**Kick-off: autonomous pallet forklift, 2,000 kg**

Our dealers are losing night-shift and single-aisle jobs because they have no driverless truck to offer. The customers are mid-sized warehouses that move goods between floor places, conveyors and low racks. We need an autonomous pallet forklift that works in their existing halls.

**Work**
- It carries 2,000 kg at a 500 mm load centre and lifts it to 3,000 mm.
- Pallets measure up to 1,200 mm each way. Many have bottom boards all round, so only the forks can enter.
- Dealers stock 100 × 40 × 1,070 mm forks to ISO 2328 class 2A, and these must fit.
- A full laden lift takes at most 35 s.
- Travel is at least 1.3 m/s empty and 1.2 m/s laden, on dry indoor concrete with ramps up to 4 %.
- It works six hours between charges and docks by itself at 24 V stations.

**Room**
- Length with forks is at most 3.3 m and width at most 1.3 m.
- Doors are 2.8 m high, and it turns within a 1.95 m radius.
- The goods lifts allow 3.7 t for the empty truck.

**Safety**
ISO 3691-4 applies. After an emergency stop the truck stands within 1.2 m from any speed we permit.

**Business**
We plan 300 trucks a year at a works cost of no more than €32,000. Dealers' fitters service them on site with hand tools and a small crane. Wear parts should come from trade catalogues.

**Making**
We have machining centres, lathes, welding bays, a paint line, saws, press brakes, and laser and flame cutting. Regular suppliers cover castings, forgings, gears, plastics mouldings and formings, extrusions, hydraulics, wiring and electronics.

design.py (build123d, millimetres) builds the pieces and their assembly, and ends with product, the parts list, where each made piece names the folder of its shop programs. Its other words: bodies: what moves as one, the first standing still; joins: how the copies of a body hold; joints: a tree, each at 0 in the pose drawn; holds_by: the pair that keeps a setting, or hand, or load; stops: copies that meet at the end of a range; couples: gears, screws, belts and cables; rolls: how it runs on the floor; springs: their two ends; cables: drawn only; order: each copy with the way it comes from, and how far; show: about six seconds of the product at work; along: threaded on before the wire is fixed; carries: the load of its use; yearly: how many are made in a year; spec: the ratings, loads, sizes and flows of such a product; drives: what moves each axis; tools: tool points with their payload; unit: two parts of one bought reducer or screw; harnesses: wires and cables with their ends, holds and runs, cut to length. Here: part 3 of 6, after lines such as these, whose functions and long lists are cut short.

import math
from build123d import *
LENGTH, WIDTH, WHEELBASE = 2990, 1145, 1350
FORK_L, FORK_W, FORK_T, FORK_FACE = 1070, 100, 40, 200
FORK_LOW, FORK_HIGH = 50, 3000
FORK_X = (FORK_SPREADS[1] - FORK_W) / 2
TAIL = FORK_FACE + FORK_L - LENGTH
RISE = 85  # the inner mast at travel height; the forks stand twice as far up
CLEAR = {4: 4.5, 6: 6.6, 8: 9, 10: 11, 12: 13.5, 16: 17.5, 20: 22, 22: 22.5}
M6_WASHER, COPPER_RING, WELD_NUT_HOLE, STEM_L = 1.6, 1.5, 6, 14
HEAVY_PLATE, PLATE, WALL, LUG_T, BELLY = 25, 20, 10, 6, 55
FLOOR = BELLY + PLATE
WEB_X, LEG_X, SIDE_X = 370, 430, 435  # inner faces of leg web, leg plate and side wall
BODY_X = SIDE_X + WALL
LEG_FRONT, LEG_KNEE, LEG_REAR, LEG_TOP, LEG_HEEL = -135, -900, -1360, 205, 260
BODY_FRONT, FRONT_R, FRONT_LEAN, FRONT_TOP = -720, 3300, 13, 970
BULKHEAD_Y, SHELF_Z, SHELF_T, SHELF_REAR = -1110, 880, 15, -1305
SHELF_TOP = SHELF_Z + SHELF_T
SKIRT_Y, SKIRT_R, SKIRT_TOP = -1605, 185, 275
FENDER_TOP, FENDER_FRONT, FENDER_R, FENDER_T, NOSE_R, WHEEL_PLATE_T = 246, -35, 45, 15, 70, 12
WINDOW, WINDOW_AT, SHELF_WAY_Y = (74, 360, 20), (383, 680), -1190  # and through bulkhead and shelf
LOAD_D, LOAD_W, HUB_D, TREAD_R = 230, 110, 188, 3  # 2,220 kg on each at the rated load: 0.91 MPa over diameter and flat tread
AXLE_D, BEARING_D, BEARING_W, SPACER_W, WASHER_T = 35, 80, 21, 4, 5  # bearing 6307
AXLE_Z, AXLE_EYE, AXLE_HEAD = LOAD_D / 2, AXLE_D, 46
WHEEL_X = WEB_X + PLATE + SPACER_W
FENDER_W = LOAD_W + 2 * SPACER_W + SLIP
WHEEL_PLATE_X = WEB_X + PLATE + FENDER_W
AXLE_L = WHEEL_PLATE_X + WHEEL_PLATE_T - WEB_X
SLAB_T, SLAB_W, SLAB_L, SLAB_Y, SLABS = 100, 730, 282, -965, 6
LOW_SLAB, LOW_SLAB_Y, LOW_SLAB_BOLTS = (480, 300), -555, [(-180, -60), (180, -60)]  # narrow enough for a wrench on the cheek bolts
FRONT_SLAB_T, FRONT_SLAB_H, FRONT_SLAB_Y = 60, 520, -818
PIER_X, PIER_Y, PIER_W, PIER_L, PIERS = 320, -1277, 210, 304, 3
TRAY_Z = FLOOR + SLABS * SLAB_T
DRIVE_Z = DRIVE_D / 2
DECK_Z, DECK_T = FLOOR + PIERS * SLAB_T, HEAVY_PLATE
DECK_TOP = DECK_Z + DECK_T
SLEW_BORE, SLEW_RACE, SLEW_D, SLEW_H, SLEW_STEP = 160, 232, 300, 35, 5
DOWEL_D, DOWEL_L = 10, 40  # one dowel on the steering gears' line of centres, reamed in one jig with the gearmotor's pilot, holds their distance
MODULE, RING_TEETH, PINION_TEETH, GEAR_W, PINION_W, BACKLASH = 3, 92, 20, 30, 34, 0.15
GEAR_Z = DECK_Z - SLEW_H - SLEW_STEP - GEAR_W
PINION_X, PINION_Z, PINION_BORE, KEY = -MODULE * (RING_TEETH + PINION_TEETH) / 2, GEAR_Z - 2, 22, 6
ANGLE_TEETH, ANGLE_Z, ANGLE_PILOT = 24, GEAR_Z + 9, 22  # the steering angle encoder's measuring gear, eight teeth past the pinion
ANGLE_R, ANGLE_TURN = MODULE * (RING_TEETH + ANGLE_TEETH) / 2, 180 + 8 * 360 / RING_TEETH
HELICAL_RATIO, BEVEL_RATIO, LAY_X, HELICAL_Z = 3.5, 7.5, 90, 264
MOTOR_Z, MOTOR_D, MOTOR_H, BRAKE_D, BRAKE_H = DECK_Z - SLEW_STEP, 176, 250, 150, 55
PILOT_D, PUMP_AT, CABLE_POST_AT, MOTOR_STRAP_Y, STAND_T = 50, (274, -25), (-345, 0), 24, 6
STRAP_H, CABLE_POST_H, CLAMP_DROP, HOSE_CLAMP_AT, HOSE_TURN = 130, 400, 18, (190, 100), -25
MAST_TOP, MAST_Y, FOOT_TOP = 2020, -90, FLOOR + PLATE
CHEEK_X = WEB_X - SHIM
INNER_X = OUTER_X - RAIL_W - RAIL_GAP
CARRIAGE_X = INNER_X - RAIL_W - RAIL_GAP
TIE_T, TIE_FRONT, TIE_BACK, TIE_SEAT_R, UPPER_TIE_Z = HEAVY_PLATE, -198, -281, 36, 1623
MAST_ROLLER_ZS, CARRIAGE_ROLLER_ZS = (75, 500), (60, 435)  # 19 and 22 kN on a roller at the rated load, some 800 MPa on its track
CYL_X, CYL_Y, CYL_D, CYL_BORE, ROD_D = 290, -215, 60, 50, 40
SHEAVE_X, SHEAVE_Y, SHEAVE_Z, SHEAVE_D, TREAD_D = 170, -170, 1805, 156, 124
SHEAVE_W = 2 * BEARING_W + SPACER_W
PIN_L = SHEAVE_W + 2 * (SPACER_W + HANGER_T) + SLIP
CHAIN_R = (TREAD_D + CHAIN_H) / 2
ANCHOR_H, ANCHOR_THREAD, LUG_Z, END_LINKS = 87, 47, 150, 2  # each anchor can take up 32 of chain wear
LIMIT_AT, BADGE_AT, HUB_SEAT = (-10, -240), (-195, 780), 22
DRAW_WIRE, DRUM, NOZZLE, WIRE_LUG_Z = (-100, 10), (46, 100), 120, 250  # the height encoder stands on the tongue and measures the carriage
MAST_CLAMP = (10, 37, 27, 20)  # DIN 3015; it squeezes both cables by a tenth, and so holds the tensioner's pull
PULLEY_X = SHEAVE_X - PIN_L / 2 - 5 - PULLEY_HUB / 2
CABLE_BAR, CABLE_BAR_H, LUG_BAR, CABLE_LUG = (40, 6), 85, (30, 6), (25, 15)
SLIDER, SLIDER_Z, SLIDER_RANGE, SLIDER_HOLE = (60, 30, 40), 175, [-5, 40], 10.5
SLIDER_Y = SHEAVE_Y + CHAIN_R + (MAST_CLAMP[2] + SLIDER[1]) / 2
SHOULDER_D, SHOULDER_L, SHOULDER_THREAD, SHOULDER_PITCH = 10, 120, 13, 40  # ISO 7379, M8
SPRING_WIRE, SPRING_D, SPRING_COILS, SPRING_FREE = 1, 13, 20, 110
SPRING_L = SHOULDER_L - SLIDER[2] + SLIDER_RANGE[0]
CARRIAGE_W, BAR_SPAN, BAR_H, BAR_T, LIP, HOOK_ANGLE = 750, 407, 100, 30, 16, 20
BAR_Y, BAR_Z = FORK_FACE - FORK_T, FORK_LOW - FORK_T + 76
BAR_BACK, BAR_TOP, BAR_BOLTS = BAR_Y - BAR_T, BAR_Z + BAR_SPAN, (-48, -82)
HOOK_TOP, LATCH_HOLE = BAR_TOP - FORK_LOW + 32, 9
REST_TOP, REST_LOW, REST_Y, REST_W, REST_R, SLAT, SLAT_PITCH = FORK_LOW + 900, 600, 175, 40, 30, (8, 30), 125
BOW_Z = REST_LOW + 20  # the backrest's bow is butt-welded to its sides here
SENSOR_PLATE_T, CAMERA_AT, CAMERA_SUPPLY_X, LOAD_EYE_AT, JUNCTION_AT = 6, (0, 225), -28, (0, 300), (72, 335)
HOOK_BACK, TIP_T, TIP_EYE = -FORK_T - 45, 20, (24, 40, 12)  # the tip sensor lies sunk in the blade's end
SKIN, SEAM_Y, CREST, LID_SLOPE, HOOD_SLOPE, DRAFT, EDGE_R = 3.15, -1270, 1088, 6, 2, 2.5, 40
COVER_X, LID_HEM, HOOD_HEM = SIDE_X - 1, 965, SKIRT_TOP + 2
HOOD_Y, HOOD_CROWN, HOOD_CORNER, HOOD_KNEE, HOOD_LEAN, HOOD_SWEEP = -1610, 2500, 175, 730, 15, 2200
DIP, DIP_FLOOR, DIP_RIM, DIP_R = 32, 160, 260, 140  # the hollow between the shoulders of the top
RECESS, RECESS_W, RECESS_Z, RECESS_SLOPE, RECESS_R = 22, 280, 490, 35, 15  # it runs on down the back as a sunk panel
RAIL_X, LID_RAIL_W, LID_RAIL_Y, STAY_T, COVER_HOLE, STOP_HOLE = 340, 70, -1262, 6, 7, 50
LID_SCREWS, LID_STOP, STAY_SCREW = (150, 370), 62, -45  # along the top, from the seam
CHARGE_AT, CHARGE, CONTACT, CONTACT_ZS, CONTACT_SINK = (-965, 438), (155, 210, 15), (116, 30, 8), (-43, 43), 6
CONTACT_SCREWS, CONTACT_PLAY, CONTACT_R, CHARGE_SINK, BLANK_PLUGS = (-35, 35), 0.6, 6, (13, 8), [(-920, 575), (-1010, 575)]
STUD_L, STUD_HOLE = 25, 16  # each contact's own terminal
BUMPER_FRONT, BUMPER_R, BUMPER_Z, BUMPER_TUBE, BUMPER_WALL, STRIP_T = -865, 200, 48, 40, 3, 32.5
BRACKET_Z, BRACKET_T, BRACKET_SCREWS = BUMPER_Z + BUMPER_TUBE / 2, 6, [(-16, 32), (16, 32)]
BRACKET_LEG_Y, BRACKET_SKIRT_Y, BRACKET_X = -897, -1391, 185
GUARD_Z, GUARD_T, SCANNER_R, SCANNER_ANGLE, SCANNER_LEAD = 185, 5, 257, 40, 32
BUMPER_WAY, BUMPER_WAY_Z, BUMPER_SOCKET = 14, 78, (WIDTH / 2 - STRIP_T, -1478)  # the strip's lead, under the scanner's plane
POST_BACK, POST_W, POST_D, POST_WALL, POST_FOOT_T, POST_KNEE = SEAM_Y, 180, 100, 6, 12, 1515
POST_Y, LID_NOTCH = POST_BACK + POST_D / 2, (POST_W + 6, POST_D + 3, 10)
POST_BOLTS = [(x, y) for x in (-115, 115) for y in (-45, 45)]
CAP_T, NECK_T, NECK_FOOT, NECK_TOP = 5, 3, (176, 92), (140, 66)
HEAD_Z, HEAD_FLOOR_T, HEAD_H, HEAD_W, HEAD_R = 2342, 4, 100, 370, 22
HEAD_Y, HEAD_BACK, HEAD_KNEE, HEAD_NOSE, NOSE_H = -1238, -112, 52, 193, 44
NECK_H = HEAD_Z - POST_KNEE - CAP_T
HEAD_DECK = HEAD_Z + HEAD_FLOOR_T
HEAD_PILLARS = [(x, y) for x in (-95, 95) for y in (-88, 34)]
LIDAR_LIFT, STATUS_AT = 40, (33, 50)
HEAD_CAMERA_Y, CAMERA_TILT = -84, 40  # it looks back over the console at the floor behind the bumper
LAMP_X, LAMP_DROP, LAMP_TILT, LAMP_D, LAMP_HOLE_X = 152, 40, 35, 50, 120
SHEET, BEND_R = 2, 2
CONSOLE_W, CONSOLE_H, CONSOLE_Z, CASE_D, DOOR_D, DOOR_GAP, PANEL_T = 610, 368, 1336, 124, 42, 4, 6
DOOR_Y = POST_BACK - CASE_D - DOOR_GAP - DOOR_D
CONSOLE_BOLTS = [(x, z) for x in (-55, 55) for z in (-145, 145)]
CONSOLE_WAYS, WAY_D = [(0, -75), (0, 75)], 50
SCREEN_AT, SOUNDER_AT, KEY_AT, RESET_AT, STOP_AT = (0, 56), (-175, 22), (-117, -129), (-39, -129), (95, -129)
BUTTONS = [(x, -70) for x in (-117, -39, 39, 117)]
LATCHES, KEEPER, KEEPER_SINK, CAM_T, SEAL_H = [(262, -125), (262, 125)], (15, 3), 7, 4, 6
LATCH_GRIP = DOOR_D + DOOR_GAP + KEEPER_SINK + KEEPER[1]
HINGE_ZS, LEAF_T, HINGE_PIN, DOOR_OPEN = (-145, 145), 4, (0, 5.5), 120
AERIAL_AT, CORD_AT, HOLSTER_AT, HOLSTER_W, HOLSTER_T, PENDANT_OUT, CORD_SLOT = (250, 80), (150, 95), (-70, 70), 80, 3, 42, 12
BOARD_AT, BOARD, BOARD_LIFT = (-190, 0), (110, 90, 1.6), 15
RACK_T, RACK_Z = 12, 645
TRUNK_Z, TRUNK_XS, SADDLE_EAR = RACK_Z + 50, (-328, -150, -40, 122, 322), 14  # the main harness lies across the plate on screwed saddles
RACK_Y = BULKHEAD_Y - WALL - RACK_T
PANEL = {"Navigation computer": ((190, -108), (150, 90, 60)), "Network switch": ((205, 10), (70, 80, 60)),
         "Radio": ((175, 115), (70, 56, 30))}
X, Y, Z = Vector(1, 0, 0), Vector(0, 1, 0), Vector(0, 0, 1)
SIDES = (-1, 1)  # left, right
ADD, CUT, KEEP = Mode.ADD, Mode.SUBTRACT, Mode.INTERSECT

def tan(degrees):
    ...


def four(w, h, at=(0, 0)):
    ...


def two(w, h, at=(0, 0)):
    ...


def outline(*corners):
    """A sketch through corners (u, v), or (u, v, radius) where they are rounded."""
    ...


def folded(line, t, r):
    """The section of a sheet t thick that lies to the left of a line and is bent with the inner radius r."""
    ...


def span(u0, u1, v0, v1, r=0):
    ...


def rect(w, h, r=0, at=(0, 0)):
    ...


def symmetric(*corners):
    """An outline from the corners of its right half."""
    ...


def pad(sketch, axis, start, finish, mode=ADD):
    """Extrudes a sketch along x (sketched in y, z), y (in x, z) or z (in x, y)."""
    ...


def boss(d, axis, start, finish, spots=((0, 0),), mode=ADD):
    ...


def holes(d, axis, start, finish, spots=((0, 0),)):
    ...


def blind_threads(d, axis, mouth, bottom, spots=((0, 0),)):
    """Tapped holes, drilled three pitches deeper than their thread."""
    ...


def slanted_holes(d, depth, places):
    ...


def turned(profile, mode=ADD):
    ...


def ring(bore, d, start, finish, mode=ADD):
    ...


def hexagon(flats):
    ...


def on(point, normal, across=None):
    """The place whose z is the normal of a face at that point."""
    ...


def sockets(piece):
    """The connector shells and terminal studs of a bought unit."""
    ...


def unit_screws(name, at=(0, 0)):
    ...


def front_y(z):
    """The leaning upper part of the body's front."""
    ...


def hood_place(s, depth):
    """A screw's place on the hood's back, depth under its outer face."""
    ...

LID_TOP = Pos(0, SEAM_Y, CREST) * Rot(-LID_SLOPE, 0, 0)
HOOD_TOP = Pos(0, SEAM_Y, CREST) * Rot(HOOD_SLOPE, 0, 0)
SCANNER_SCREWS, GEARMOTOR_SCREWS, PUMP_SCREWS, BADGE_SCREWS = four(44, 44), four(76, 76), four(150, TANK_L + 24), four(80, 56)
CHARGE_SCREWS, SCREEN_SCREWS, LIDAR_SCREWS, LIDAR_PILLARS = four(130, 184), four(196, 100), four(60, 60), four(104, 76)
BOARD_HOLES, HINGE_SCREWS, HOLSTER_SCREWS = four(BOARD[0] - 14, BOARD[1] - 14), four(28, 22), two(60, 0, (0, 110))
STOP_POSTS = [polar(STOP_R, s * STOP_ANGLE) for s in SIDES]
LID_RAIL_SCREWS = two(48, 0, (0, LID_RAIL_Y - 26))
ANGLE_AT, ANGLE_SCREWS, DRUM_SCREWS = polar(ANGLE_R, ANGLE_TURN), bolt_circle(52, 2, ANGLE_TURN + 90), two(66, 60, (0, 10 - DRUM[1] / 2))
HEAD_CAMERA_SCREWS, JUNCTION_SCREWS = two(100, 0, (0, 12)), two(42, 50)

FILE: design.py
def make_wire_lug():
    with BuildPart() as p:
        pad(rect(*LUG_BAR), "x", PLATE - CARRIAGE_X - DRAW_WIRE[0], 12)
        holes(6, "z", -LUG_BAR[1], LUG_BAR[1])
    return p.part


def make_cable_lug():
    with BuildPart() as p:
        pad(rect(*CABLE_LUG), "x", -32, CARRIAGE_X - PLATE - PULLEY_X)
        holes(8, "z", -CABLE_LUG[1], CABLE_LUG[1], [(0, 0), *two(SHOULDER_PITCH, 0)])
    return p.part


def make_tensioner_slider():
    w, d, h = SLIDER
    with BuildPart() as p:
        Box(w, d, h)
        holes(SLIDER_HOLE, "z", -h / 2, h / 2, two(SHOULDER_PITCH, 0))
        blind_threads(6, "y", -d / 2, 12 - d / 2, two(MAST_CLAMP[3], 0))
    return p.part


def make_tensioner_screw():
    with BuildPart() as p:
        boss(8, "z", -SHOULDER_THREAD, 0)
        boss(SHOULDER_D, "z", 0, SHOULDER_L)
        boss(16, "z", SHOULDER_L, SHOULDER_L + 7)
        pad(hexagon(5), "z", SHOULDER_L + 3, SHOULDER_L + 7, CUT)
    return p.part


def make_tensioner_spring():
    with BuildPart() as p:
        ring(SPRING_D - 2 * SPRING_WIRE, SPRING_D, 0, SPRING_L)
    return p.part


def make_wire_eye():
    with BuildPart() as p:
        boss(6, "z", -LUG_BAR[1], 0)
        pad(hexagon(10), "z", 0, 5)
        boss(14, "x", -2, 2, [(0, 10)])
        holes(6, "x", -2, 2, [(0, 10)])
    return p.part


def make_sensor_plate():
    with BuildPart() as p:
        pad(span(-100, 100, BAR_Z + 65, BAR_TOP - 65, 8), "y", -SENSOR_PLATE_T, 0)
        holes(24, "y", -SENSOR_PLATE_T, 0, [CAMERA_AT, LOAD_EYE_AT])
        holes(18, "y", -SENSOR_PLATE_T, 0, [(CAMERA_AT[0] + CAMERA_SUPPLY_X, CAMERA_AT[1])])
        holes(4, "y", -SENSOR_PLATE_T, 0, [*two(96, 0, CAMERA_AT), *two(44, 0, LOAD_EYE_AT)])
        holes(4, "y", -SENSOR_PLATE_T, 0, [(JUNCTION_AT[0] + x, JUNCTION_AT[1] + z) for x, z in JUNCTION_SCREWS])
    return p.part


def make_fork():
    """Forged, with ISO 2328 class 2A hooks. The sensor's lead runs inside it, from the tip to a socket in the upper hook"""
    top, bottom, root = BAR_TOP - FORK_LOW, BAR_Z - FORK_LOW - 1.5, -FORK_T - LIP - 0.5
    claw = root - LIP * tan(HOOK_ANGLE)
    with BuildPart() as p:
        pad(outline((0, 0, 20), (0, HOOK_TOP, 12), (HOOK_BACK, HOOK_TOP, 10), (HOOK_BACK, top - LIP, 4), (claw, top - LIP), (root, top), (-FORK_T, top),
                    (-FORK_T, bottom), (root, bottom), (claw, bottom + LIP), (HOOK_BACK, bottom + LIP, 4), (HOOK_BACK, 12, 8), (-FORK_T, 12, 5),
                    (-FORK_T, -FORK_T, 45), (520, -FORK_T, 1000), (FORK_L, -TIP_T, 3), (FORK_L, 0, 3)), "x", -FORK_W / 2, FORK_W / 2)
        pad(symmetric((FORK_W / 2, HOOK_BACK), (FORK_W / 2, FORK_L, 30)), "z", -FORK_T, HOOK_TOP, KEEP)
        pad(rect(TIP_EYE[0], TIP_EYE[2], 3, (0, -TIP_T / 2)), "y", FORK_L - TIP_EYE[1] - 5, FORK_L, CUT)
        holes(12, "z", HOOK_TOP - 18, HOOK_TOP, [(0, -FORK_T - LIP / 2)])
        holes(10.3, "z", top - 1, HOOK_TOP, [(0, -FORK_T - LIP / 2)])
        sockets("Fork")
    return p.part


def make_fork_latch():
    with BuildPart() as p:
        turned([(0, -40), (3, -40), (4, -39), (4, -14), (6, -14), (6, 0), (4, 0), (4, 20), (14, 24, 2), (14, 34, 4), (0, 34)])
        pad(hexagon(17), "z", 0, 8)
    return p.part


def make_backrest_side():
    foot, front, back = BAR_TOP - BAR_H - 5, REST_Y + REST_W / 2, REST_Y - REST_W / 2
    with BuildPart() as p:
        pad(outline((BAR_BACK - 25, foot, 15), (BAR_Y + 5, foot, 15), (front, BAR_TOP + 20, 60), (front, BOW_Z), (back, BOW_Z),
                    (back, REST_LOW - 30, 60), (BAR_BACK - 25, BAR_TOP - 20, 60)), "x", 0, WALL)
        holes(CLEAR[12], "x", 0, WALL, [(BAR_Y - BAR_T / 2, BAR_TOP + z) for z in BAR_BOLTS])
    return p.part


def make_backrest_bow():
    x = CARRIAGE_W / 2 + WALL
    with BuildPart() as p:
        pad(folded([(x, BOW_Z), (x, REST_TOP), (-x, REST_TOP), (-x, BOW_Z)], WALL, REST_R), "y", -REST_W / 2, REST_W / 2)
    return p.part


def make_backrest_rail():
    with BuildPart() as p:
        pad(rect(REST_W, WALL), "x", -CARRIAGE_W / 2, CARRIAGE_W / 2)
    return p.part


def make_backrest_slat():
    with BuildPart() as p:
        pad(rect(*SLAT), "z", 0, REST_TOP - WALL - REST_LOW)
    return p.part


def make_pallet_camera():
    with BuildPart() as p:
        pad(rect(110, 30, 4), "z", 0, 3)
        pad(rect(82, 44, 8), "z", 0, 42)
        holes(16, "z", 40, 42, [(-24, 0), (0, 0), (24, 0)])
        holes(CLEAR[4], "z", 0, 3, two(96, 0))
        sockets("Pallet camera")
    return p.part


def make_load_sensor():
    with BuildPart() as p:
        pad(rect(56, 20, 4), "z", 0, 3)
        pad(rect(30, 40, 3), "z", 0, 36)
        holes(12, "z", 35, 36, two(0, 16))
        holes(CLEAR[4], "z", 0, 3, two(44, 0))
        sockets("Load sensor")
    return p.part


def make_fork_tip_sensor():
    w, length, h = TIP_EYE
    with BuildPart() as p:
        pad(rect(w, h, 3), "y", -length, 0)
        holes(7, "y", -1, 0, two(11, 0))
    return p.part


def make_junction_box():
    with BuildPart() as p:
        pad(rect(52, 64, 4), "z", 0, 3)
        pad(rect(30, 80, 4), "z", 0, 28)
        holes(CLEAR[4], "z", 0, 3, JUNCTION_SCREWS)
        sockets("Junction box")
    return p.part


def make_pallet():
    """EN 13698-1 pallet, 800 x 1,200, from the underside of its cross boards."""
    with BuildPart() as p:
        for x, w in ((-350, 100), (0, 145), (350, 100)):
            pad(rect(w, 1200, at=(x, 600)), "z", -100, -78)
            for y in (72.5, 600, 1127.5):
                pad(rect(w, 145, at=(x, y)), "z", -78, 0)
                pad(rect(800, 145, at=(0, y)), "z", 0, 22)
        for x, w in ((-327.5, 145), (-164, 100), (0, 145), (164, 100), (327.5, 145)):
            pad(rect(w, 1200, at=(x, 600)), "z", 22, 44)
    return p.part


# ======== Red covers

def shoulders(inset, lift=0):
    """Cuts the covers' top down to two shoulders and the hollow between them."""
    shift = inset * DIP / (DIP_RIM - DIP_FLOOR) / 2
    section = symmetric((BODY_X, 200), (BODY_X, lift - inset), (DIP_RIM + shift, lift - inset, DIP_R - inset), (DIP_FLOOR + shift, -DIP - inset, DIP_R + inset))
    extrude(section.moved(HOOD_TOP * Plane.XZ.location), amount=400, both=True, mode=CUT)


def hood_recess(inset):
    """What the sunk panel takes from the hood's back."""
    floor, shift, z = HOOD_Y + RECESS + inset, inset * tan(RECESS_SLOPE / 2), HOOD_KNEE - HOOD_SWEEP * tan(HOOD_LEAN / 2)
    half, foot, run = RECESS_W / 2 + shift, RECESS_Z - shift, 30 / tan(RECESS_SLOPE)
    with BuildPart(mode=Mode.PRIVATE) as p:
        revolve(symmetric((half, floor), (half + run, floor - 30)).moved(Pos(0, 0, z)), Axis((0, HOOD_Y + HOOD_SWEEP, z), -X), 20)
        pad(outline((floor - 60, foot - 2 * run), (floor + 300, foot + 10 * run), (floor + 300, CREST + 200), (floor - 60, CREST + 200)), "x", -BODY_X, BODY_X, KEEP)
        fillet([e for e in p.faces().sort_by(Axis.Z)[0].edges() if abs(e.center().X) > half], 60 + inset)
        bottom = p.faces().sort_by_distance((0, floor + 5, foot + 60))[0]
        fillet([e for e in bottom.edges() if e.center().Z < CREST], RECESS_R + inset)
    return p.part


def hood_form(inset, past=0):
    """The hood as a full body, inset from its outer face and running past its two trimmed edges."""
    low, front, back = HOOD_HEM - past, SEAM_Y - 1 + past, HOOD_Y + inset
    side = lambda y: COVER_X - inset + (y - SEAM_Y) * tan(DRAFT)
    knee, far = HOOD_KNEE - inset * tan(HOOD_LEAN / 2), HOOD_Y - 20
    with BuildPart() as p:
        section = outline((front + 100, low), (front + 100, knee + 420), (back + 420 * tan(HOOD_LEAN), knee + 420), (back, knee, HOOD_SWEEP - inset), (back, low))
        crown = Axis((0, HOOD_Y + HOOD_CROWN, 0), Z)
        revolve(section.moved(Plane.YZ.location).rotate(crown, -15), crown, 30)
        pad(symmetric((side(front), front), (side(far), far)), "z", low - 1, CREST + 100, KEEP)
        flanks = [f for f in p.faces() if abs(f.normal_at().X) > 0.99]
        fillet([e for f in flanks for e in f.edges() if e.bounding_box().size.Z > 1 and e.center().Y < front - 50], HOOD_CORNER - inset)
        shoulders(inset)
        walls = [f for f in p.faces() if abs(f.normal_at().Z) < 0.5 and f.center().Y < front - 1]
        roof = [e for f in p.faces() if f.normal_at().Z > 0.8 for e in f.edges()]
        fillet([e for f in walls for e in f.edges() if e in roof], EDGE_R - inset)
        add(hood_recess(inset), mode=CUT)
        fillet(p.edges(Select.NEW), RECESS_R - inset)
    return p.part


def make_rear_hood():
    with BuildPart() as p:
        add(hood_form(0))
        add(hood_form(SKIN, 5), mode=CUT)
        slanted_holes(COVER_HOLE, 10, [place for s in SIDES for place in (hood_place(s, 0), HOOD_TOP * Pos(s * RAIL_X, STAY_SCREW))])
    return p.part


def lid_form(inset, past=0):
    """The lid as a full body, inset from its outer face and running past its two trimmed edges."""
    low, back = LID_HEM - past, SEAM_Y + 1 - past
    side = lambda z: COVER_X - inset - (z - LID_HEM) * tan(DRAFT)
    top = lambda y: CREST - inset - (y - SEAM_Y) * tan(LID_SLOPE)
    nose = lambda z: front_y(z) - WALL - 2 - inset
    brow = nose(top(nose(CREST - 47)))
    with BuildPart() as p:
        pad(outline((back, low), (nose(low), low), (brow, top(brow), EDGE_R + 15 - inset), (back, top(back))), "x", -BODY_X, BODY_X)
        pad(symmetric((side(low), low), (side(CREST + 20), CREST + 20)), "y", back, BODY_FRONT, KEEP)
        flanks = [f for f in p.faces() if abs(f.normal_at().X) > 0.99]
        fillet([e for f in flanks for e in f.edges() if e.center().Z > low + 1 and e.center().Y > back + 1], EDGE_R - inset)
        shoulders(inset, 1)
    return p.part


def make_top_lid():
    with BuildPart() as p:
        add(lid_form(0))
        add(lid_form(SKIN, 5), mode=CUT)
        pad(rect(LID_NOTCH[0], 2 * LID_NOTCH[1], LID_NOTCH[2], (0, POST_BACK)), "z", CREST - 2 * DIP, CREST, CUT)
        slanted_holes(COVER_HOLE, 10, [LID_TOP * Pos(s * RAIL_X, y) for s in SIDES for y in LID_SCREWS])
        slanted_holes(STOP_HOLE, 10, [LID_TOP * Pos(s * RAIL_X, LID_STOP) for s in SIDES])
    return p.part


def make_lid_rail():
    under = lambda y: CREST - SKIN - (y - SEAM_Y) * tan(LID_SLOPE)
    tip, foot = SEAM_Y + LID_SCREWS[1] + 14, SHELF_TOP + STAY_T
    with BuildPart() as p:
        pad(folded([(tip, under(tip)), (LID_RAIL_Y, under(LID_RAIL_Y)), (LID_RAIL_Y, foot), (LID_RAIL_Y - 40, foot)], STAY_T, STAY_T), "x", -LID_RAIL_W / 2, LID_RAIL_W / 2)
        holes(CLEAR[6], "z", SHELF_TOP, foot, LID_RAIL_SCREWS)
        slanted_holes(6, 12, [LID_TOP * Pos(0, y) for y in LID_SCREWS])
        slanted_holes(CLEAR[22], 12, [LID_TOP * Pos(0, LID_STOP)])
    return p.part


def make_hood_stay():
    under = lambda y: CREST - SKIN + (y - SEAM_Y) * tan(HOOD_SLOPE)
    tip = SEAM_Y + STAY_SCREW - 14
    with BuildPart() as p:
        pad(folded([(LID_RAIL_Y, CREST - 60), (LID_RAIL_Y, under(LID_RAIL_Y)), (tip, under(tip))], STAY_T, STAY_T), "x", -12, 12)
        slanted_holes(6, 12, [HOOD_TOP * Pos(0, STAY_SCREW)])
    return p.part


def make_charging_plate():
    w, h, t = CHARGE
    with BuildPart() as p:
        pad(rect(w, h, 8), "z", 0, t)
        for z in CONTACT_ZS:
            pad(rect(CONTACT[0] + CONTACT_PLAY, CONTACT[1] + CONTACT_PLAY, CONTACT_R, (0, z)), "z", t - CONTACT_SINK, t, CUT)
        holes(CLEAR[8], "z", 0, t, [(x, z) for x in CONTACT_SCREWS for z in CONTACT_ZS])
        holes(STUD_HOLE, "z", 0, t, [(0, z) for z in CONTACT_ZS])
        holes(CLEAR[6], "z", 0, t, CHARGE_SCREWS)
        holes(CHARGE_SINK[0], "z", t - CHARGE_SINK[1], t, CHARGE_SCREWS)
    return p.part


def make_charging_contact():
    w, h, t = CONTACT
    with BuildPart() as p:
        pad(rect(w, h, CONTACT_R), "z", 0, t)
        holes(8, "z", 0, t)
        with Locations(*[(x, 0, t) for x in CONTACT_SCREWS]):
            CounterSinkHole(CLEAR[8] / 2, 9.5, counter_sink_angle=90)
    return p.part


def make_contact_stud():
    with BuildPart() as p:
        boss(8, "z", 0.2 - CONTACT[2], STUD_L + 12)
        pad(hexagon(FLATS[8]), "z", 0, STUD_L)
    return p.part


def make_blanking_plug():
    with BuildPart() as p:
        turned([(0, -9), (10.5, -9), (11.1, -7), (11.1, 0), (15, 0), (13, 5, 3), (0, 5)])
    return p.part


def make_grommet(hole, wall):
    r = hole / 2
    with BuildPart() as p:
        turned([(r - 3, -wall - 3), (r + 2, -wall - 3), (r + 2, -wall), (r, -wall), (r, 0), (r + 3, 0), (r + 3, 3, 2), (r - 3, 3)])
    return p.part


def make_window_trim():
    grown = lambda by: rect(WINDOW[0] + 2 * by, WINDOW[1] + 2 * by, WINDOW[2] + by)
    with BuildPart() as p:
        pad(grown(2), "z", -WALL - 2, -WALL)
        pad(grown(0), "z", -WALL, 0)
        pad(grown(3), "z", 0, 2)
        pad(grown(-3), "z", -WALL - 2, 2, CUT)
    return p.part


def make_tie_mount():
    with BuildPart() as p:
        pad(rect(19, 19), "z", 0, 1.5)
        pad(rect(10, 8), "z", 1.5, 5)
        pad(rect(6, 8), "z", 1.5, 3.5, CUT)
    return p.part


def make_tie_loop():
    with BuildPart() as p:
        pad(folded([(-12, 0), (-4, 0), (-4, 3.5), (4, 3.5), (4, 0), (12, 0)], 1.5, 0.8), "y", -4, 4)
    return p.part


def make_tie_saddle():
    with BuildPart() as p:
        pad(span(-6, 6, -6, SADDLE_EAR + 6, 2), "z", 0, 1.5)
        pad(rect(10, 8), "z", 1.5, 5)
        pad(rect(6, 8), "z", 1.5, 3.5, CUT)
        holes(CLEAR[4], "z", 0, 1.5, [(0, SADDLE_EAR)])
    return p.part


# ======== Bumper and scanners

def bumper_line(inset):
    x, y = WIDTH / 2 - inset, TAIL + inset
    return [(-x, BUMPER_FRONT), (-x, y), (x, y), (x, BUMPER_FRONT)]


def make_bumper_rail():
    inset = STRIP_T + BUMPER_TUBE / 2
    with BuildPart() as p:
        with BuildLine():
            FilletPolyline(*bumper_line(inset), radius=BUMPER_R - inset)
        with BuildSketch(Plane((*bumper_line(inset)[0], 0), X, -Y)):
            RectangleRounded(BUMPER_TUBE, BUMPER_TUBE, 2 * BUMPER_WALL)
            RectangleRounded(BUMPER_TUBE - 2 * BUMPER_WALL, BUMPER_TUBE - 2 * BUMPER_WALL, BUMPER_WALL, mode=CUT)
        sweep()
    return p.part

def make_bumper_strip():
    with BuildPart() as p:
        with BuildLine() as path:
            FilletPolyline(*bumper_line(STRIP_T), radius=BUMPER_R - STRIP_T)
        with BuildSketch(Plane((*bumper_line(STRIP_T)[0], 0), X, -Y)):
            add(outline((0, -22), (0, 22), (-STRIP_T, 22, 16), (-STRIP_T, -22, 16)))
            add(span(6 - STRIP_T, -8, -14, 14, 8), mode=CUT)
        sweep(path=path.wire())
        pad(rect(14, 16, 3, (BUMPER_SOCKET[0] + 7, BUMPER_SOCKET[1])), "z", 20, BUMPER_WAY_Z - BUMPER_Z + 7)
        sockets("Bumper strip")
    return p.part


def make_bumper_bracket():
    with BuildPart() as p:
        pad(folded([(0, 76), (0, 0), (46, 0)], BRACKET_T, BRACKET_T), "x", -29, 29)
        holes(CLEAR[8], "z", 0, BRACKET_T, BRACKET_SCREWS)
    return p.part


def make_safety_scanner():
    with BuildPart() as p:
        pad(rect(60, 60, 8), "z", 0, 42)
        holes(4, "z", 0, 9, SCANNER_SCREWS)
        sockets("Safety scanner")
    return p.part


def make_scanner_window():
    with BuildPart() as p:
        turned([(0, 42), (28, 42), (24, 72), (27, 72), (27, 82, 3), (0, 82)])
    return p.part


# ======== Post and head

def make_post_foot():
    with BuildPart() as p:
        pad(rect(270, 130, 10), "z", 0, POST_FOOT_T)
        pad(rect(130, 70, 20), "z", 0, POST_FOOT_T, CUT)
        holes(CLEAR[10], "z", 0, POST_FOOT_T, POST_BOLTS)
    return p.part


def make_post_tube():
    foot, back = SHELF_TOP + POST_FOOT_T, -POST_D / 2
    with BuildPart() as p:
        pad(rect(POST_W, POST_D, 2 * POST_WALL), "z", 0, POST_KNEE - foot)
        pad(rect(POST_W - 2 * POST_WALL, POST_D - 2 * POST_WALL, POST_WALL), "z", 0, POST_KNEE - foot, CUT)
        holes(6, "y", back, back + POST_WALL, [(x, CONSOLE_Z - foot + z) for x, z in CONSOLE_BOLTS])
        holes(WAY_D, "y", back, back + POST_WALL, [(x, CONSOLE_Z - foot + z) for x, z in CONSOLE_WAYS])
    return p.part


def make_post_cap():
    with BuildPart() as p:
        pad(rect(POST_W, POST_D, 6), "z", 0, CAP_T)
        pad(rect(140, 70, 15), "z", 0, CAP_T, CUT)
    return p.part


def make_post_neck():
    """A tapered channel with its back on y = 0."""
    with BuildPart() as p:
        for inset, mode in ((0, ADD), (NECK_T, CUT)):
            with BuildPart(mode=mode) as wedge:
                half = lambda z: (NECK_FOOT[0] + (NECK_TOP[0] - NECK_FOOT[0]) * z / NECK_H) / 2 - inset
                pad(symmetric((half(-10), -10), (half(NECK_H + 10), NECK_H + 10)), "y", inset, POST_D + inset)
                fillet(wedge.faces().sort_by(Axis.Y)[0].edges().sort_by(SortBy.LENGTH)[-2:], 2 * NECK_T - inset)
        pad(outline((-1, 0), (NECK_FOOT[1] - NECK_T, 0), (NECK_TOP[1] - NECK_T, NECK_H), (-1, NECK_H)), "x", -POST_W, POST_W, KEEP)
    return p.part


def make_post_face():
    with BuildPart() as p:
        pad(symmetric((NECK_FOOT[0] / 2 - 1, 0.5), (NECK_TOP[0] / 2 - 1, NECK_H - 0.5)), "y", 0, NECK_T)
    return p.part


def make_head_floor():
    with BuildPart() as p:
        pad(symmetric((HEAD_W / 2, HEAD_NOSE + SHEET, 2), (HEAD_W / 2, HEAD_BACK, HEAD_R)), "z", 0, HEAD_FLOOR_T)
        pad(rect(116, 48, 12), "z", 0, HEAD_FLOOR_T, CUT)
        pad(span(-42, 42, HEAD_CAMERA_Y - 18, HEAD_CAMERA_Y + 30, 2), "z", 0, HEAD_FLOOR_T, CUT)
        for s in SIDES:
            pad(rect(38, 44, 12, (s * LAMP_HOLE_X, 0)), "z", 0, HEAD_FLOOR_T, CUT)
        holes(4, "z", 0, HEAD_FLOOR_T, [*HEAD_PILLARS, *LIDAR_PILLARS, *((x, HEAD_CAMERA_Y + y) for x, y in HEAD_CAMERA_SCREWS), *four(2 * LAMP_X, 24)])
    return p.part


def head_roof():
    """The underside of the head's lid, from its back edge over the sloping nose."""
    return [(HEAD_BACK, HEAD_H), (HEAD_KNEE, HEAD_H), (HEAD_NOSE, NOSE_H), (HEAD_NOSE, 0.5)]


def make_head_band():
    x, (back, knee, brow, _) = HEAD_W / 2, head_roof()
    with BuildPart() as p:
        pad(folded([(-x, HEAD_NOSE - 0.5), (-x, HEAD_BACK), (x, HEAD_BACK), (x, HEAD_NOSE - 0.5)], SHEET, HEAD_R - SHEET), "z", 0, HEAD_H - 0.5)
        pad(outline((knee[0] - 2, knee[1]), (brow[0], brow[1] - 2), (brow[0], back[1])), "x", -x, x, CUT)
        holes(CLEAR[22], "x", -x, x, [STATUS_AT])
    return p.part


def make_head_lid():
    with BuildPart() as p:
        pad(folded(head_roof(), SHEET, BEND_R), "x", -HEAD_W / 2, HEAD_W / 2)
        fillet(p.edges().filter_by(Axis.Z).group_by(Axis.Y)[0], HEAD_R)
        holes(80, "z", HEAD_H, HEAD_H + SHEET)
        holes(CLEAR[4], "z", HEAD_H, HEAD_H + SHEET, HEAD_PILLARS)
    return p.part


def make_lidar_plate():
    with BuildPart() as p:
        pad(rect(120, 92, 6), "z", 0, NECK_T)
        holes(CLEAR[4], "z", 0, NECK_T, [*LIDAR_SCREWS, *LIDAR_PILLARS])
    return p.part


def make_navigation_lidar():
    with BuildPart() as p:
        pad(rect(80, 80, 8), "z", 0, 52)
        holes(4, "z", 0, 9, LIDAR_SCREWS)
        sockets("Navigation lidar")
    return p.part


def make_lidar_window():
    with BuildPart() as p:
        turned([(0, 52), (37, 52), (37, 106, 4), (0, 106)])
    return p.part


def make_obstacle_camera():
    """The case is tilted between its two feet."""
    with BuildPart() as p:
        with Locations(Rot(-CAMERA_TILT, 0, 0)):
            Box(80, 36, 30, align=(Align.CENTER, Align.CENTER, Align.MIN))
            with Locations(*two(40, 0)):
                Cylinder(8, 6)
        pad(rect(114, 14, 4, (0, HEAD_CAMERA_SCREWS[0][1])), "z", 0, 3)
        holes(CLEAR[4], "z", 0, 3, HEAD_CAMERA_SCREWS)
        sockets("Obstacle camera")
    return p.part


def make_lamp_bracket():
    y, drop = LAMP_D / 2 + 2 + SHEET, LAMP_DROP + 9
    with BuildPart() as p:
        pad(folded([(y, -drop), (y, 0), (-y, 0), (-y, -drop)], SHEET, BEND_R), "x", -10, 10)
        holes(CLEAR[4], "z", -SHEET, 0, two(0, 24))
        holes(CLEAR[4], "y", -y, y, [(0, -LAMP_DROP)])
    return p.part


def make_line_lamp():
    r = LAMP_D / 2
    with BuildPart() as p:
        turned([(0, -22), (r - 2, -22, 12), (r - 2, 14), (r + 1, 16), (r + 1, 26), (r - 5, 26), (r - 10, 33, 12), (0, 33)])
        boss(12, "y", -r - 2, r + 2)
        for s in SIDES:
            holes(4, "y", s * (r + 2), s * (r - 7))
        sockets("Line lamp")
    return p.part


def make_pillar(length):
    with BuildPart() as p:
        pad(hexagon(8), "z", 0, length)
        boss(4, "z", -5, 0)
        holes(4, "z", length - 9, length)
    return p.part


# ======== Console

def folded_tray(depth):
    """The console's width and height, folded up on all four sides from z = 0."""
    x, y, zone = CONSOLE_W / 2, CONSOLE_H / 2, SHEET + BEND_R + 1
    pad(folded([(-x, depth), (-x, 0), (x, 0), (x, depth)], SHEET, BEND_R), "y", zone - y, y - zone)
    pad(folded([(-y, depth), (-y, 0), (y, 0), (y, depth)], SHEET, BEND_R), "x", zone - x, x - zone)
    for s in SIDES:
        pad(span(SHEET + 0.3 - y, y - SHEET - 0.3, zone, depth), "x", s * x, s * (x - SHEET))
        pad(span(SHEET + 0.3 - x, x - SHEET - 0.3, zone, depth), "y", s * y, s * (y - SHEET))


def hinge_holes(depth):
    """The places of the hinges' weld nuts in a tray's left side."""
    return [(z + v, depth + DOOR_GAP / 2 + u) for z in HINGE_ZS for u, v in HINGE_SCREWS if u < 0]


def make_console_case():
    x, y = CONSOLE_W / 2, CONSOLE_H / 2
    with BuildPart() as p:
        folded_tray(CASE_D)
        holes(CLEAR[6], "z", 0, SHEET, CONSOLE_BOLTS)
        holes(WAY_D, "z", 0, SHEET, CONSOLE_WAYS)
        holes(WELD_NUT_HOLE, "x", -x, SHEET - x, hinge_holes(CASE_D))
        holes(CLEAR[4], "x", -x, SHEET - x, [(HOLSTER_AT[0] + z, HOLSTER_AT[1] + y) for y, z in HOLSTER_SCREWS])
        holes(CLEAR[22], "y", y - SHEET, y, [AERIAL_AT])
        holes(CLEAR[22], "y", -y, SHEET - y, [CORD_AT])
    return p.part


def make_console_door():
    x = CONSOLE_W / 2
    with BuildPart() as p:
        folded_tray(DOOR_D)
        holes(WELD_NUT_HOLE, "x", -x, SHEET - x, hinge_holes(DOOR_D))
        pad(rect(182, 134, 3, (SCREEN_AT[0], -SCREEN_AT[1])), "z", 0, SHEET, CUT)
        holes(CLEAR[4], "z", 0, SHEET, [(SCREEN_AT[0] + u, -SCREEN_AT[1] + v) for u, v in SCREEN_SCREWS])
        holes(CLEAR[22], "z", 0, SHEET, [(u, -v) for u, v in (*BUTTONS, *LATCHES, SOUNDER_AT, KEY_AT, RESET_AT, STOP_AT)])
    return p.part


def make_console_panel():
    with BuildPart() as p:
        pad(rect(CONSOLE_W - 44, CONSOLE_H - 24, 6), "z", -PANEL_T, 0)
        holes(CLEAR[6], "z", -PANEL_T, 0, CONSOLE_BOLTS)
        holes(WAY_D, "z", -PANEL_T, 0, CONSOLE_WAYS)
        holes(4, "z", -PANEL_T, 0, [spot for name, (at, _) in PANEL.items() for spot in unit_screws(name, at)])
        holes(4, "z", -PANEL_T, 0, [(BOARD_AT[0] + u, BOARD_AT[1] + v) for u, v in BOARD_HOLES])
    return p.part


def make_interface_board():
    with BuildPart() as p:
        pad(rect(*BOARD[:2]), "z", 0, BOARD[2])
        holes(4.3, "z", 0, BOARD[2], BOARD_HOLES)
    return p.part


def hinge_leaf(s):
    pad(span(s * 0.5, s * 21, -19, 19, 2), "z", 0, LEAF_T)
    holes(CLEAR[4], "z", 0, LEAF_T, HINGE_SCREWS)


def make_case_leaf():
    with BuildPart() as p:
        hinge_leaf(1)
        boss(10, "y", -19, 19, [HINGE_PIN])
        holes(10.4, "y", -7, 7, [HINGE_PIN])
        boss(5, "y", -19, 19, [HINGE_PIN])
    return p.part


def make_door_leaf():
    with BuildPart() as p:
        hinge_leaf(-1)
        for s in SIDES:
            holes(10.4, "y", s * 6.9, s * 19, [HINGE_PIN])
        boss(10, "y", -6.9, 6.9, [HINGE_PIN])
        holes(5.08, "y", -6.9, 6.9, [HINGE_PIN])
    return p.part


def make_door_seal():
    """Sponge profile on the case's rim; the door's edge squeezes it by a third."""
    inside = lambda by: rect(CONSOLE_W - 2 * by, CONSOLE_H - 2 * by)
    with BuildPart() as p:
        pad(inside(0), "z", 0, SEAL_H)
        pad(inside(SHEET), "z", 1 - KEEPER_SINK, 0)
        pad(inside(SEAL_H), "z", -KEEPER_SINK, SEAL_H, CUT)
    return p.part


def make_latch_keeper():
    with BuildPart() as p:
        pad(rect(*KEEPER), "z", -150, 150)
    return p.part


def make_latch_cam():
    """Its ramped rim draws the door onto the seal."""
    with BuildPart() as p:
        pad(span(-12, 39, -12, 12, 9), "z", 0, CAM_T)
        face = p.faces().sort_by(Axis.Z)[-1]
        chamfer(face.edges(), 6, 2.8, reference=face)
        pad(rect(8.3, 8.3), "z", 0, CAM_T, CUT)
    return p.part


def panel_stem(length=36):
    """The M22 x 1.5 stem and contact block of a device for a 22.5 mm hole (IEC 60947-5-1)."""
    boss(22, "z", -STEM_L, 0)
    if length > STEM_L:
        boss(19, "z", -length, -STEM_L)


def make_door_latch():
    with BuildPart() as p:
        panel_stem(LATCH_GRIP - 0.1)
        pad(rect(28, 78, 6), "z", 0, 5)
        holes(13.1, "z", -LATCH_GRIP, 5)
        pad(outline((-1.5, -1.5), (9.5, -1.5), (9.5, 9.5, 9), (-1.5, 9.5)), "z", -6.1, -1.9, CUT)
    return p.part


def make_latch_handle():
    with BuildPart() as p:
        boss(13, "z", -LATCH_GRIP, 6)
        pad(rect(14, 62, 5), "z", 5.05, 11)
        pad(span(0, 9, -1.5, 1.5), "z", -6, -2)
        pad(rect(8, 8, 1), "z", 0.2 - LATCH_GRIP - CAM_T, -LATCH_GRIP)
        holes(6, "z", -LATCH_GRIP - CAM_T, 12 - LATCH_GRIP)
    return p.part


def make_panel_nut():
    with BuildPart() as p:
        pad(hexagon(27), "z", 0, 5)
        holes(22, "z", 0, 5)
    return p.part


def make_push_button():
    with BuildPart() as p:
        panel_stem()
        turned([(0, 0), (15, 0), (15, 9, 2), (11.5, 9), (11.5, 6), (10.5, 6), (10.5, 12, 2), (0, 12)])
    return p.part


def make_key_switch():
    with BuildPart() as p:
        panel_stem()
        turned([(0, 0), (15, 0), (15, 10, 2), (9, 10), (9, 15), (0, 15)])
        pad(outline((-4, 15), (4, 15), (11, 24, 3), (11, 38, 6), (-11, 38, 6), (-11, 24, 3)), "x", -1.5, 1.5)
    return p.part


def make_reset_button():
    with BuildPart() as p:
        panel_stem()
        turned([(0, 0), (27, 0), (27, 3), (17, 5), (17, 13, 2), (12, 13), (12, 18, 3), (0, 18)])
    return p.part


def make_stop_button():
    with BuildPart() as p:
        panel_stem()
        turned([(0, 0), (15, 0), (15, 9), (10, 9), (10, 16), (19, 17), (19, 28, 7), (0, 30)])
    return p.part


def make_stop_collar(d):
    with BuildPart() as p:
        ring(CLEAR[22], d, 0, SHEET)
    return p.part


def make_status_lamp():
    with BuildPart() as p:
        panel_stem()
        turned([(0, 0), (24, 0), (24, 5), (22, 5), (22, 22, 16), (0, 22)])
    return p.part


def make_sounder():
    with BuildPart() as p:
        pad(rect(78, 78, 6), "z", 0, 18)
        fillet(p.faces().sort_by(Axis.Z)[-1].edges(), 3)
        for x in range(-24, 25, 12):
            pad(rect(4, 54, at=(x, 0)), "z", 16, 18, CUT)
        panel_stem()
    return p.part


def make_screen():
    with BuildPart() as p:
        pad(rect(210, 148, 6), "z", 0, 9)
        chamfer(p.faces().sort_by(Axis.Z)[-1].edges(), 2)
        pad(rect(158, 96), "z", 7, 9, CUT)
        pad(rect(168, 120, 4), "z", -32, 0)
        holes(4, "z", 0, 7.5, SCREEN_SCREWS)
        sockets("Screen")
    return p.part


def make_screen_glass():
    with BuildPart() as p:
        pad(rect(158, 96), "z", 7, 8.5)
    return p.part


def make_aerial():
    with BuildPart() as p:
        panel_stem(STEM_L)
        turned([(0, 0), (14, 0), (13, 7), (5, 10), (4, 30), (2, 36), (2, 145, 1.5), (0, 145)])
    return p.part


def make_cord_gland():
    with BuildPart() as p:
        panel_stem(STEM_L)
        pad(hexagon(26), "z", 0, 5)
        turned([(0, 5), (11, 5), (11, 16, 5), (0, 16)])
        holes(7, "z", -STEM_L, 16)
    return p.part


def make_pendant_holster():
    tip = -PENDANT_OUT - 36
    with BuildPart() as p:
        pad(folded([(tip, -HOLSTER_T), (0, -HOLSTER_T), (0, HOLSTER_SCREWS[0][1] + 12)], HOLSTER_T, HOLSTER_T), "y", -HOLSTER_W / 2, HOLSTER_W / 2)
        fillet(p.edges().filter_by(Axis.Z).group_by(Axis.X)[0], 20)
        pad(rect(49, 55, 16, (-PENDANT_OUT, 0)), "z", -HOLSTER_T, 0, CUT)
        pad(span(tip, -PENDANT_OUT, -CORD_SLOT / 2, CORD_SLOT / 2), "z", -HOLSTER_T, 0, CUT)  # the cord leaves this way
        holes(CLEAR[4], "x", -HOLSTER_T, 0, HOLSTER_SCREWS)
    return p.part


PENDANT_FACE = on((-43, 0, 47), (-1, 0, 0.2), -Y)


def make_pendant():
    grip = [(-108, 30, 34, 10), (-60, 40, 46, 14), (0, 47, 53, 16)]
    with BuildPart() as p:
        pad(outline((-38, 0, 6), (34, 0, 8), (36, 92, 22), (-34, 92, 10), (-50, 12, 8)), "y", -39, 39)
        fillet(p.faces().filter_by(Axis.Y).edges(), 5)
        loft([rect(w, d, r).moved(Pos(0, 0, z)) for z, w, d, r in grip])
        turned([(0, -128), (5, -128), (8, -108), (0, -108)])
    return p.part


def make_pendant_keypad():
    with BuildPart() as p:
        pad(rect(64, 60, 8), "z", 0, 3)
        holes(14, "z", 0, 3, four(28, 26))
    return p.part


def make_pendant_key():
    with BuildPart() as p:
        turned([(0, 0), (7, 0), (7, 7, 2), (0, 7)])
    return p.part


# ======== Standard parts

def make_cap_screw(d, length):
    head, key = {4: (7, 3), 6: (10, 5), 8: (13, 6), 10: (16, 8), 12: (18, 10)}[d]
    with BuildPart() as p:
        turned([(0, -length), (d / 2, -length), (d / 2, 0), (head / 2, 0), (head / 2, 0.9 * d), (head / 2 - 0.1 * d, d), (0, d)])
        pad(hexagon(key), "z", 0.45 * d, d, CUT)
    return p.part


def make_button_screw(d, length):
    head, key = {4: (7.6, 2.5), 6: (10.5, 4)}[d]
    with BuildPart() as p:
        turned([(0, -length), (d / 2, -length), (d / 2, 0), (head / 2, 0), (head / 2, 0.55 * d, 0.45 * d), (0, 0.55 * d)])
        pad(hexagon(key), "z", 0.2 * d, d, CUT)
    return p.part


def make_countersunk_screw(d, length):
    with BuildPart() as p:
        turned([(0, -length), (d / 2, -length), (d / 2, -0.62 * d), (1.12 * d, 0), (0, 0)])
        pad(hexagon(0.625 * d), "z", -0.44 * d, 0, CUT)
    return p.part


def make_set_screw(d, length):
    with BuildPart() as p:
        boss(d, "z", -length, 0)
        pad(hexagon(d / 2), "z", -0.4 * d, 0, CUT)
    return p.part


FLATS = {4: 7, 8: 13, 10: 16, 12: 18, 16: 24, 20: 30}


def make_hex_bolt(d, length):
    with BuildPart() as p:
        pad(hexagon(FLATS[d]), "z", 0, {8: 5.3, 10: 6.4, 12: 7.5, 20: 12.5}[d])
        boss(d, "z", -length, 0)
    return p.part


def make_nut(d):
    with BuildPart() as p:
        pad(hexagon(FLATS[d]), "z", 0, {4: 3.2, 8: 6.8, 16: 14.8, 20: 18}[d])
        holes(d, "z", 0, d)
    return p.part


def make_weld_nut():
    with BuildPart() as p:
        pad(hexagon(9), "z", 0, 3.5)
        boss(WELD_NUT_HOLE - 0.1, "z", -0.6, 0)
        holes(4, "z", -0.6, 3.5)
    return p.part


def make_washer():
    with BuildPart() as p:
        ring(6.4, 12, 0, M6_WASHER)
    return p.part


def make_dowel():
    with BuildPart() as p:
        boss(DOWEL_D, "z", 0, DOWEL_L)
    return p.part


def make_threaded_rod(d, length):
    with BuildPart() as p:
        boss(d, "z", -length, 0)
    return p.part


# ======== Where each copy stands

AXIS, FLIP = Pos(0, -WHEELBASE, 0), Rot(180, 0, 0)
AXLE = AXIS * on((0, 0, DRIVE_Z), X)
INNER, CARRIAGE = Pos(0, 0, RISE), Pos(0, 0, 2 * RISE)
RACK_FACE = on((0, RACK_Y, RACK_Z), -Y)
CASE, DOOR = on((0, POST_BACK, CONSOLE_Z), -Y), on((0, DOOR_Y, CONSOLE_Z), -Y)
PANEL_FACE = CASE * Pos(0, 0, SHEET + PANEL_T)
HEAD = Pos(0, HEAD_Y, HEAD_DECK)
CHARGER = on((-BODY_X, *CHARGE_AT), -X)
BRAKE_TOP = AXIS * Pos(0, 0, MOTOR_Z + MOTOR_H + BRAKE_H)
PINION = AXIS * Pos(PINION_X, 0, PINION_Z) * Rot(0, 0, 180 / PINION_TEETH)
HOLSTER = Pos(-CONSOLE_W / 2, POST_BACK - HOLSTER_AT[1], CONSOLE_Z + HOLSTER_AT[0])
HINGES = [on((-CONSOLE_W / 2, POST_BACK - CASE_D - DOOR_GAP / 2, CONSOLE_Z + z), -X) for z in HINGE_ZS]
WHEELS = [on((s * WHEEL_X, 0, AXLE_Z), X * s) for s in SIDES]
SHEAVES = [INNER * on((s * (SHEAVE_X - SHEAVE_W / 2), SHEAVE_Y, SHEAVE_Z), X * s) for s in SIDES]
HUBS = [(place, LOAD_W) for place in WHEELS] + [(place, SHEAVE_W) for place in SHEAVES]
BEARINGS = [place * Pos(0, 0, z) for place, w in HUBS for z in (0, w - BEARING_W)]
AXLE_ENDS = [on((s * WEB_X, 0, AXLE_Z), X * -s) for s in SIDES] + [place * Pos(0, 0, (SHEAVE_W + PIN_L) / 2) for place in SHEAVES]
STUBS = [stage * on((s * x, MAST_Y, z), X * s) for stage, x, zs in ((INNER, INNER_X, MAST_ROLLER_ZS), (CARRIAGE, CARRIAGE_X, CARRIAGE_ROLLER_ZS))
         for s in SIDES for z in zs]
RAMS = [on((s * CYL_X, CYL_Y, 0), Z, X * -s) for s in SIDES]
FORKS = [CARRIAGE * Pos(s * FORK_X, FORK_FACE, FORK_LOW) for s in SIDES]
ANCHORS = [Pos(s * SHEAVE_X, y, z) for y, z in ((SHEAVE_Y - CHAIN_R, UPPER_TIE_Z + TIE_T), (SHEAVE_Y + CHAIN_R, LUG_Z + 2 * RISE)) for s in SIDES]
BRACKETS = [on((s * x, y, BRACKET_Z), X * s, Y * s) for x, y in ((LEG_X + PLATE, BRACKET_LEG_Y), (BODY_X, BRACKET_SKIRT_Y)) for s in SIDES]
BRACKETS += [on((s * BRACKET_X, SKIRT_Y, BRACKET_Z), -Y) for s in SIDES]
BADGES = [on((s * CHEEK_X, *BADGE_AT), X * s, Y * s) for s in SIDES]
LID_STOPS = [LID_TOP * Pos(s * RAIL_X, LID_STOP, -SKIN) for s in SIDES]
NECK_LEAN = math.degrees(math.atan((NECK_FOOT[1] - NECK_TOP[1]) / NECK_H))
EYE_PLATE = BAR_BACK - SENSOR_PLATE_T
PULLEY = INNER * on((PULLEY_X, SHEAVE_Y, SHEAVE_Z), -X)
TENSIONER = CARRIAGE * Pos(PULLEY_X, SLIDER_Y, SLIDER_Z)
MAST_CLAMPS = [on((PULLEY_X, SHEAVE_Y - CHAIN_R + MAST_CLAMP[2] / 2, UPPER_TIE_Z + TIE_T + CABLE_BAR_H - CLAMP_DROP), -Y),
               TENSIONER * on((0, -SLIDER[1] / 2, 0), -Y)]


def pair(x, t, base=Pos()):
    """The left and the right place of a piece that is t thick along x and begins x from the middle."""
    return [base * Pos(-x - t, 0, 0), base * Pos(x, 0, 0)]


def spread(places, spots=((0, 0),), z=0):
    return [place * Pos(u, v, z) for place in places for u, v in spots]


AT = {
    "Floor plate": [Pos(0, 0, BELLY)],
    "Leg web": pair(WEB_X, PLATE),
    "Leg plate": pair(LEG_X, PLATE),
    "Leg cap": [Pos(s * (LEG_X + WEB_X + PLATE) / 2, BODY_FRONT, LEG_TOP - WALL / 2) for s in SIDES],
    "Fender": pair(WEB_X + PLATE, FENDER_W),
    "Wheel plate": pair(WHEEL_PLATE_X, WHEEL_PLATE_T),
    "Bulkhead": [Pos(0, BULKHEAD_Y, 0)],
    "Front wall": [Pos()],
    "Skirt": [Pos()],
    "Left wall": [Pos(-BODY_X, 0, 0)],
    "Right wall": [Pos(SIDE_X, 0, 0)],
    "Shelf": [Pos(0, 0, SHELF_Z)],
    "Scanner guard": [Pos(0, 0, GUARD_Z + GUARD_T) * Rot(0, 180, 0), Pos(0, 0, GUARD_Z)],
    "Hood lug": [hood_place(s, SKIN + 0.03) for s in SIDES],
    "Ballast slab": [Pos(0, SLAB_Y, FLOOR + k * SLAB_T) for k in range(SLABS)],
    "Low ballast": [Pos(0, LOW_SLAB_Y, FLOOR)],
    "Front ballast": [Pos(0, FRONT_SLAB_Y, FLOOR)],
    "Scanner hanger": [Pos()],
    "Rear ballast": [on((s * PIER_X, PIER_Y, FLOOR + (k + (s < 0)) * SLAB_T), Z * s, X * s) for k in range(PIERS) for s in SIDES],
    "Battery tray": [Pos(0, SLAB_Y, TRAY_Z)],
    "Battery": [Pos(0, SLAB_Y, TRAY_Z + WALL)],
    "Wheel hub": WHEELS,
    "Load tyre": WHEELS,
    "Bearing inner ring": BEARINGS,
    "Bearing outer ring": BEARINGS,
    "Spacer sleeve": spread(WHEELS, z=BEARING_W),
    "Spacer ring": [place * Pos(0, 0, z) for place, w in HUBS for z in (-SPACER_W, w)] + spread(SHEAVES, z=BEARING_W),
    "Load axle": [on((s * (WEB_X + AXLE_L), 0, AXLE_Z), X * -s) for s in SIDES],
    "End washer": AXLE_ENDS,
    "Drive plate": [AXIS * Pos(0, 0, DECK_Z)],
    "Slewing outer ring": [AXIS * Pos(0, 0, DECK_Z - SLEW_H)],
    "Slewing inner ring": [AXIS * Pos(0, 0, GEAR_Z + GEAR_W)],
    "Ring gear": [AXIS * Pos(0, 0, GEAR_Z)],
    "Steering pinion": [PINION],
    "Steering shaft": [PINION],
    "Pinion key": [PINION],
    "Pinion washer": [PINION * FLIP],
    "Steering gearmotor": [AXIS * Pos(PINION_X, 0, DECK_TOP)],
    "Angle encoder": [AXIS * Pos(*ANGLE_AT, DECK_Z)],
    "Measuring gear": [AXIS * Pos(*ANGLE_AT, ANGLE_Z) * Rot(0, 0, ANGLE_TURN + 180 / ANGLE_TEETH)],
    "Steering stop": spread([AXIS], STOP_POSTS, DECK_Z),
    "Gearbox housing": [AXIS],
    "Gearbox input": [AXIS * Pos(0, 0, HELICAL_Z)],
    "Gearbox layshaft": [AXIS * Pos(LAY_X, 0, HELICAL_Z)],
    "Gearbox output": [AXLE],
    "Output bearing": [AXLE * Pos(0, 0, z) for z in (54, 134)],
    "Output seal": [AXLE * Pos(0, 0, 45)],
    "Drive wheel rim": [AXLE],
    "Drive tyre": [AXLE],
    "Traction stator": [AXIS * Pos(0, 0, MOTOR_Z)],
    "Traction rotor": [AXIS * Pos(0, 0, MOTOR_Z)],
    "Traction brake": [AXIS * Pos(0, 0, MOTOR_Z + MOTOR_H)],
    "Traction encoder": [BRAKE_TOP],
    "Motor cable strap": [BRAKE_TOP * Pos(0, MOTOR_STRAP_Y, 0) * Rot(0, 0, 90)],
    "Cable post": [AXIS * Pos(*CABLE_POST_AT, DECK_TOP)],
    "Pump unit": [AXIS * Pos(*PUMP_AT, DECK_TOP)],
    "Hose clamp": [Pos(HOSE_CLAMP_AT[0], LOW_SLAB_Y + HOSE_CLAMP_AT[1], FLOOR + SLAB_T) * Rot(0, 0, HOSE_TURN + 90)],
    "Controller plate": [RACK_FACE],
